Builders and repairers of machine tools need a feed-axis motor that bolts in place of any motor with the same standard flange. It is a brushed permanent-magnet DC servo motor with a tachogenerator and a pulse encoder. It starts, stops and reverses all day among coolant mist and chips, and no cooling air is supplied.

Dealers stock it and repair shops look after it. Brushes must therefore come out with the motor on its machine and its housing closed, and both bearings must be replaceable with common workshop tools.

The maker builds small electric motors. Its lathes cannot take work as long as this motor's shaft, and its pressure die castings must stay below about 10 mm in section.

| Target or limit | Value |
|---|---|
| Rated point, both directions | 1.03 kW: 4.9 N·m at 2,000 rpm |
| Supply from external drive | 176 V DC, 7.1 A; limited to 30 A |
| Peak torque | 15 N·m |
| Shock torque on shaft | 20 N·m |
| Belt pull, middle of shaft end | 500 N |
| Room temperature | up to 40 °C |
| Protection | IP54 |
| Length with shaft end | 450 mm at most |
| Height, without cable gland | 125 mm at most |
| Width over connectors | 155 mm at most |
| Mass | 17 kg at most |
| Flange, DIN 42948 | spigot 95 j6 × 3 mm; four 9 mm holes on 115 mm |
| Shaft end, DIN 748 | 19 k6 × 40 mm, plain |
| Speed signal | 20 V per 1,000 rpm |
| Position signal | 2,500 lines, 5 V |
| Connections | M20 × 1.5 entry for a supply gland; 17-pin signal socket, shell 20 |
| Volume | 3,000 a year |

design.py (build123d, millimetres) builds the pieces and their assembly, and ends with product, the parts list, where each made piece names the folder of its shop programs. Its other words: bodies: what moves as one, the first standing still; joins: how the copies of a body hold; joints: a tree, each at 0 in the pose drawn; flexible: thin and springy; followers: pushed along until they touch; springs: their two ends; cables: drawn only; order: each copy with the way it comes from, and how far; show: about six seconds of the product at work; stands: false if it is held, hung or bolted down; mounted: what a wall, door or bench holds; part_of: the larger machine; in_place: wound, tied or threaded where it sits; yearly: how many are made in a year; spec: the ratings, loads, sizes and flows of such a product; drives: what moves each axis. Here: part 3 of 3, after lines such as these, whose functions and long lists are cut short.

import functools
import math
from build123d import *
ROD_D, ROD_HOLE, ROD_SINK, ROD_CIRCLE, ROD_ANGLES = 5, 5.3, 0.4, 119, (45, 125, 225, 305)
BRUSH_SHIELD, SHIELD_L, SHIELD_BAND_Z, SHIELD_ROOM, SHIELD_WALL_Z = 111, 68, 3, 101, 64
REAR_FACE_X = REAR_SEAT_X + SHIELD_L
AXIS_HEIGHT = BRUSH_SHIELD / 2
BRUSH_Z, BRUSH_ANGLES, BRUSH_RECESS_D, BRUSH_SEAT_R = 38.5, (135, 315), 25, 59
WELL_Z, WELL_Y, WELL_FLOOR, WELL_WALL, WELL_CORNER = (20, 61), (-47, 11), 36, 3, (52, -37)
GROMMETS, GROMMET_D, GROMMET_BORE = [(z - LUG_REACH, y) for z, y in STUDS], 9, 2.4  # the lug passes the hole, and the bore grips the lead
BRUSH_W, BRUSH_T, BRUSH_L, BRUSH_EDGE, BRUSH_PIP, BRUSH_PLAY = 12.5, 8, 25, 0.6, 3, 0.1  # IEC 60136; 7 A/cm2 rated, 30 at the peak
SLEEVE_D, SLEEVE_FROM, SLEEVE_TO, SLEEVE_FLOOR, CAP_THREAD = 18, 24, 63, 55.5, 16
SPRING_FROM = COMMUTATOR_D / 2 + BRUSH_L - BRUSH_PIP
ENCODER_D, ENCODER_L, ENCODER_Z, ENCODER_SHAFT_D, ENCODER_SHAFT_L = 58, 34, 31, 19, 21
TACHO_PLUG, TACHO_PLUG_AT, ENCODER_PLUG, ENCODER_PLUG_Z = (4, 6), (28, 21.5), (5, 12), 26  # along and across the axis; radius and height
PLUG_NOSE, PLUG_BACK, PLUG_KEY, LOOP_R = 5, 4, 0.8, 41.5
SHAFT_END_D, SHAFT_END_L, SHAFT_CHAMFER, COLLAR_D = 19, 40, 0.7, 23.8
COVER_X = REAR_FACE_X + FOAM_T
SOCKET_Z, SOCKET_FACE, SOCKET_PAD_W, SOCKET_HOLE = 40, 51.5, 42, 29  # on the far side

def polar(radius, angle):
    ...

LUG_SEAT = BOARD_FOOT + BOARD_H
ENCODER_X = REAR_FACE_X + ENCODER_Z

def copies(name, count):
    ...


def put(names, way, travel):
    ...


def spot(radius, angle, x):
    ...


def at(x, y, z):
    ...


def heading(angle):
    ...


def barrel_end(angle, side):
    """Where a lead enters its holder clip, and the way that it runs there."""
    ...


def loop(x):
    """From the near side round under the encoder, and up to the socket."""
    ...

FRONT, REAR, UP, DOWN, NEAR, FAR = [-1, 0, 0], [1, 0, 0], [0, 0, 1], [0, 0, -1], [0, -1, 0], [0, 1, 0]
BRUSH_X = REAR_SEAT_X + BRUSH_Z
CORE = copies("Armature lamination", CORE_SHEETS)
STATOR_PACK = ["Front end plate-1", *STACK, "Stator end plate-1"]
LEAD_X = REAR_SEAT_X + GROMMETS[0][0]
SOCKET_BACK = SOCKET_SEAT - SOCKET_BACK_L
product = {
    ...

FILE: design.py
    # Armature: 176 V DC, 7.1 A (30 A peak) from the external four-quadrant drive, through the entry under the box to studs A1 and A2;
    #   1.5 mm2 ETFE leads with crimped lugs and holder clips, then sleeves, contact discs, braids, brushes, commutator and winding.
    #   The entry is plugged, as delivered; the gland that grips the supply cable comes with that cable.
    # Earth: its own screw in the box; on to the welded stator and the front shield by their bare seats and the rods' serrated washers,
    #   and to the lid by the serrated washers under its screws.
    # Tachogenerator: gives 20 V per 1000 rpm, on two leads from its plug to the signal socket.
    # Encoder: 5 V, 0.1 A from the control, with tracks A, B and index, on one screened cable from its plug to the signal socket.
    # There is no brake or fan; fuses, overload protection and the stop circuit are the drive's.
    "cables": [
        {"d": GROMMET_BORE, "finish": "red plastic", "through": [
            [*at(LEAD_X, 6 - LUG_SEAT, GROMMETS[0][1]), FAR], [*at(LEAD_X, 1 - WELL_FLOOR, GROMMETS[0][1]), FAR],
            [*at(LEAD_X, -27.5, 2), UP], [*at(LEAD_X - 1.5, -28, 12), UP], barrel_end(BRUSH_ANGLES[0], 1)]},
        {"d": GROMMET_BORE, "finish": "blue plastic", "through": [
            [*at(LEAD_X, 6 - LUG_SEAT, GROMMETS[1][1]), FAR], [*at(LEAD_X, 3 - WELL_FLOOR, GROMMETS[1][1]), FAR],
            [*at(LEAD_X - 1, -2, -35), FAR], barrel_end(BRUSH_ANGLES[1], -1)]},
        # Each braid is 30 long, lies coiled in its spring and is soldered to the contact disc; drawn straight
        *[{"d": 1.8, "finish": "copper", "through": [[name, spot(SPRING_FROM + BRUSH_PIP, a, BRUSH_X), heading(a)], ["frame", spot(SLEEVE_FLOOR, a, BRUSH_X), heading(a)]]}
          for name, a in zip(("upper brush", "lower brush"), BRUSH_ANGLES)],
        # The signal leads loop under the encoder, so that the cover can be drawn off before they are unplugged.
        *[{"d": 1.4, "finish": finish, "through": [
            [*at(REAR_FACE_X + TACHO_PLUG_AT[1], -TACHO_PLUG_AT[0] - PLUG_BACK, s), NEAR], [*at(REAR_FACE_X + TACHO_PLUG_AT[1] + 8, -LOOP_R - 1.5, s), REAR],
            [*at(ENCODER_X + 10, -LOOP_R - 1.5, s), REAR], *loop(ENCODER_X + 19 + s), [*at(COVER_X + SOCKET_Z + 5 + s, SOCKET_BACK, 0), FAR]]}
          for finish, s in (("white plastic", 1), ("brown plastic", -1))],
        {"d": 3, "finish": "grey plastic", "through": [
            [*at(ENCODER_X + ENCODER_PLUG_Z, -ENCODER_D / 2 - PLUG_BACK, 0), NEAR], *loop(ENCODER_X + ENCODER_PLUG_Z - 1), [*at(COVER_X + SOCKET_Z + 12, SOCKET_BACK, 0), FAR]]},
    ],
    "order": [
        *[put(name, REAR, 10) for name in STATOR_PACK],  # on a mandrel in the pole bore
        put(copies("Magnet", 4), REAR, 170), put(copies("Magnet", 8)[4:], REAR, 90),  # magnetised once the motor is closed
        {"group": "brush end", "steps": [
            {"put": ["Brush shield-1"]},
            *[step for k, a in enumerate(BRUSH_ANGLES, 1) for step in (
                {"group": f"holder {k}", "steps": [{"put": [f"Brush sleeve-{k}"]}, put(f"Holder bush-{k}", heading(a), 30)]},
                put(f"@holder {k}", heading(a), 55))],
            put(copies("Holder lock screw", 2), FRONT, 35), put(copies("Holder clip", 2), FRONT, 55),
            put(copies("Grommet", 2), NEAR, 35), put("Terminal board-1", NEAR, 30), put(copies("Board screw", 2), NEAR, 35),
            put(copies("Cable lug", 2), NEAR, 25), *[put(copies(name, 2), NEAR, 20) for name in ("Terminal washer", "Terminal spring washer", "Terminal nut")],
            put("Earth washer-1", NEAR, 25), put("Earth spring washer-1", NEAR, 25), put("Earth screw-1", NEAR, 35), put("Blanking plug-1", DOWN, 15),
            put("Wave washer-1", FRONT, 75)]},
        put("@brush end", REAR, 10), put(copies("Tie rod", 4), FRONT, 185),
        {"group": "armature", "steps": [
            {"put": ["Shaft-1"]},
            {"group": "core", "steps": [put(name, REAR, 10) for name in CORE]},
            put("End spider-1", REAR, 310), put("@core", REAR, 285), put("End spider-2", REAR, 130),
            {"put": ["Slot insulation-1"], "in_place": "threaded"},  # liners and separators go in singly, and the wedges after winding
            put(["Commutator hub-1", "Commutator bars-1"], REAR, 100),
            {"put": ["Winding-1"], "in_place": "wound"},
            {"put": copies("Winding band", 2), "in_place": "wound"},
            # Impregnated; then, running on its journals, the armature has its commutator skimmed and is balanced.
            put("Balancing putty-1", FRONT, 20), put("Balancing putty-2", REAR, 40),
            put(["Rear bearing inner ring-1", "Rear bearing outer ring-1"], REAR, 70),
            put("Bearing cap-1", FRONT, 80),
            put(["Front bearing inner ring-1", "Front bearing outer ring-1"], FRONT, 70),
            put("Circlip-1", FRONT, 60), put("Shoulder ring-1", FRONT, 55),
            {"group": "front end", "steps": [{"put": ["Front shield-1"]}, put("Shaft seal-1", REAR, 70)]},
            put("@front end", FRONT, 110),
            put(copies("Cap washer", 4), FRONT, 50), put(copies("Cap screw", 4), FRONT, 75)]},
        put("@armature", FRONT, 305),  # on a guide sleeve over its tail
        *[{"put": [f"{name}-{k}"], "path": [[-9, 0, 0], [0, *polar(35, a)]]} for name in ("Rod washer", "Rod nut") for k, a in enumerate(ROD_ANGLES, 1)],
        *[step for k, a in enumerate(BRUSH_ANGLES, 1) for step in (
            *[put(f"{name}-{k}", heading(a), 55) for name in ("Brush", "Brush spring", "Contact disc", "Cap seal")],
            {"group": f"cap {k}", "steps": [{"put": [f"Cap insert-{k}"]}, put(f"Brush cap-{k}", heading(a), 10)]},
            put(f"@cap {k}", heading(a), 20))],
        put(["Tacho armature-1", "Tacho stator-1"], REAR, 55), put(copies("Tacho screw", 2), REAR, 60), put("Hub screw-1", FAR, 35),
        put("Encoder carrier-1", REAR, 55), put(copies("Carrier screw", 4), REAR, 60),
        put(["Encoder body-1", "Encoder shaft-1"], REAR, 35), put("Hub screw-2", FAR, 35), put(copies("Encoder screw", 2), REAR, 55),
        put("Cover gasket-1", REAR, 70), put(copies("Cover spacer", 4), REAR, 70), put(["Tacho plug-1", "Encoder plug-1"], NEAR, 20),
        {"group": "cover", "steps": [
            {"put": ["Rear cover-1"]}, put("Blanking plug-2", UP, 15),
            put("Socket gasket-1", FAR, 10), put("Signal socket-1", FAR, 20), put(copies("Socket screw", 4), FAR, 30)]},
        put("@cover", REAR, 70), put(copies("Cover screw", 4), REAR, 80),
        put("Lid gasket-1", NEAR, 10), put("Terminal lid-1", NEAR, 10), put(copies("Lid washer", 2), NEAR, 20), put(copies("Lid screw", 2), NEAR, 20),
        put(["Rating plate-1", "Encoder plate-1", "Warning label-1"], NEAR, 20), put(copies("Plate screw", 6), NEAR, 20), put("Red dot-1", UP, 10),
    ],
    "show": [{"move": {"shaft": 1080}, "seconds": 2.5}, {"move": {"shaft": 1170}, "seconds": 0.7}, {"move": {"shaft": 1080}, "seconds": 0.7}, {"move": {"shaft": 0}, "seconds": 2.1}],
    "stands": False,
    "mounted": ["Front shield-1"],
    "part_of": "machine tool feed axis",
    "spec": {
        "grams": 15000,
        "size": [404, None, BRUSH_SHIELD], "volts": 176, "watts": 1250, "ip": 54,
        "mates": [["Front shield-1", "PCD 115"]],
        "loads": [{"joint": "shaft", "newton_metres": 20}, {"on": "Shaft-1", "newtons": 500, "way": DOWN, "at": [-SHAFT_END_L / 2, 0, AXIS_HEIGHT]}],
    },
}
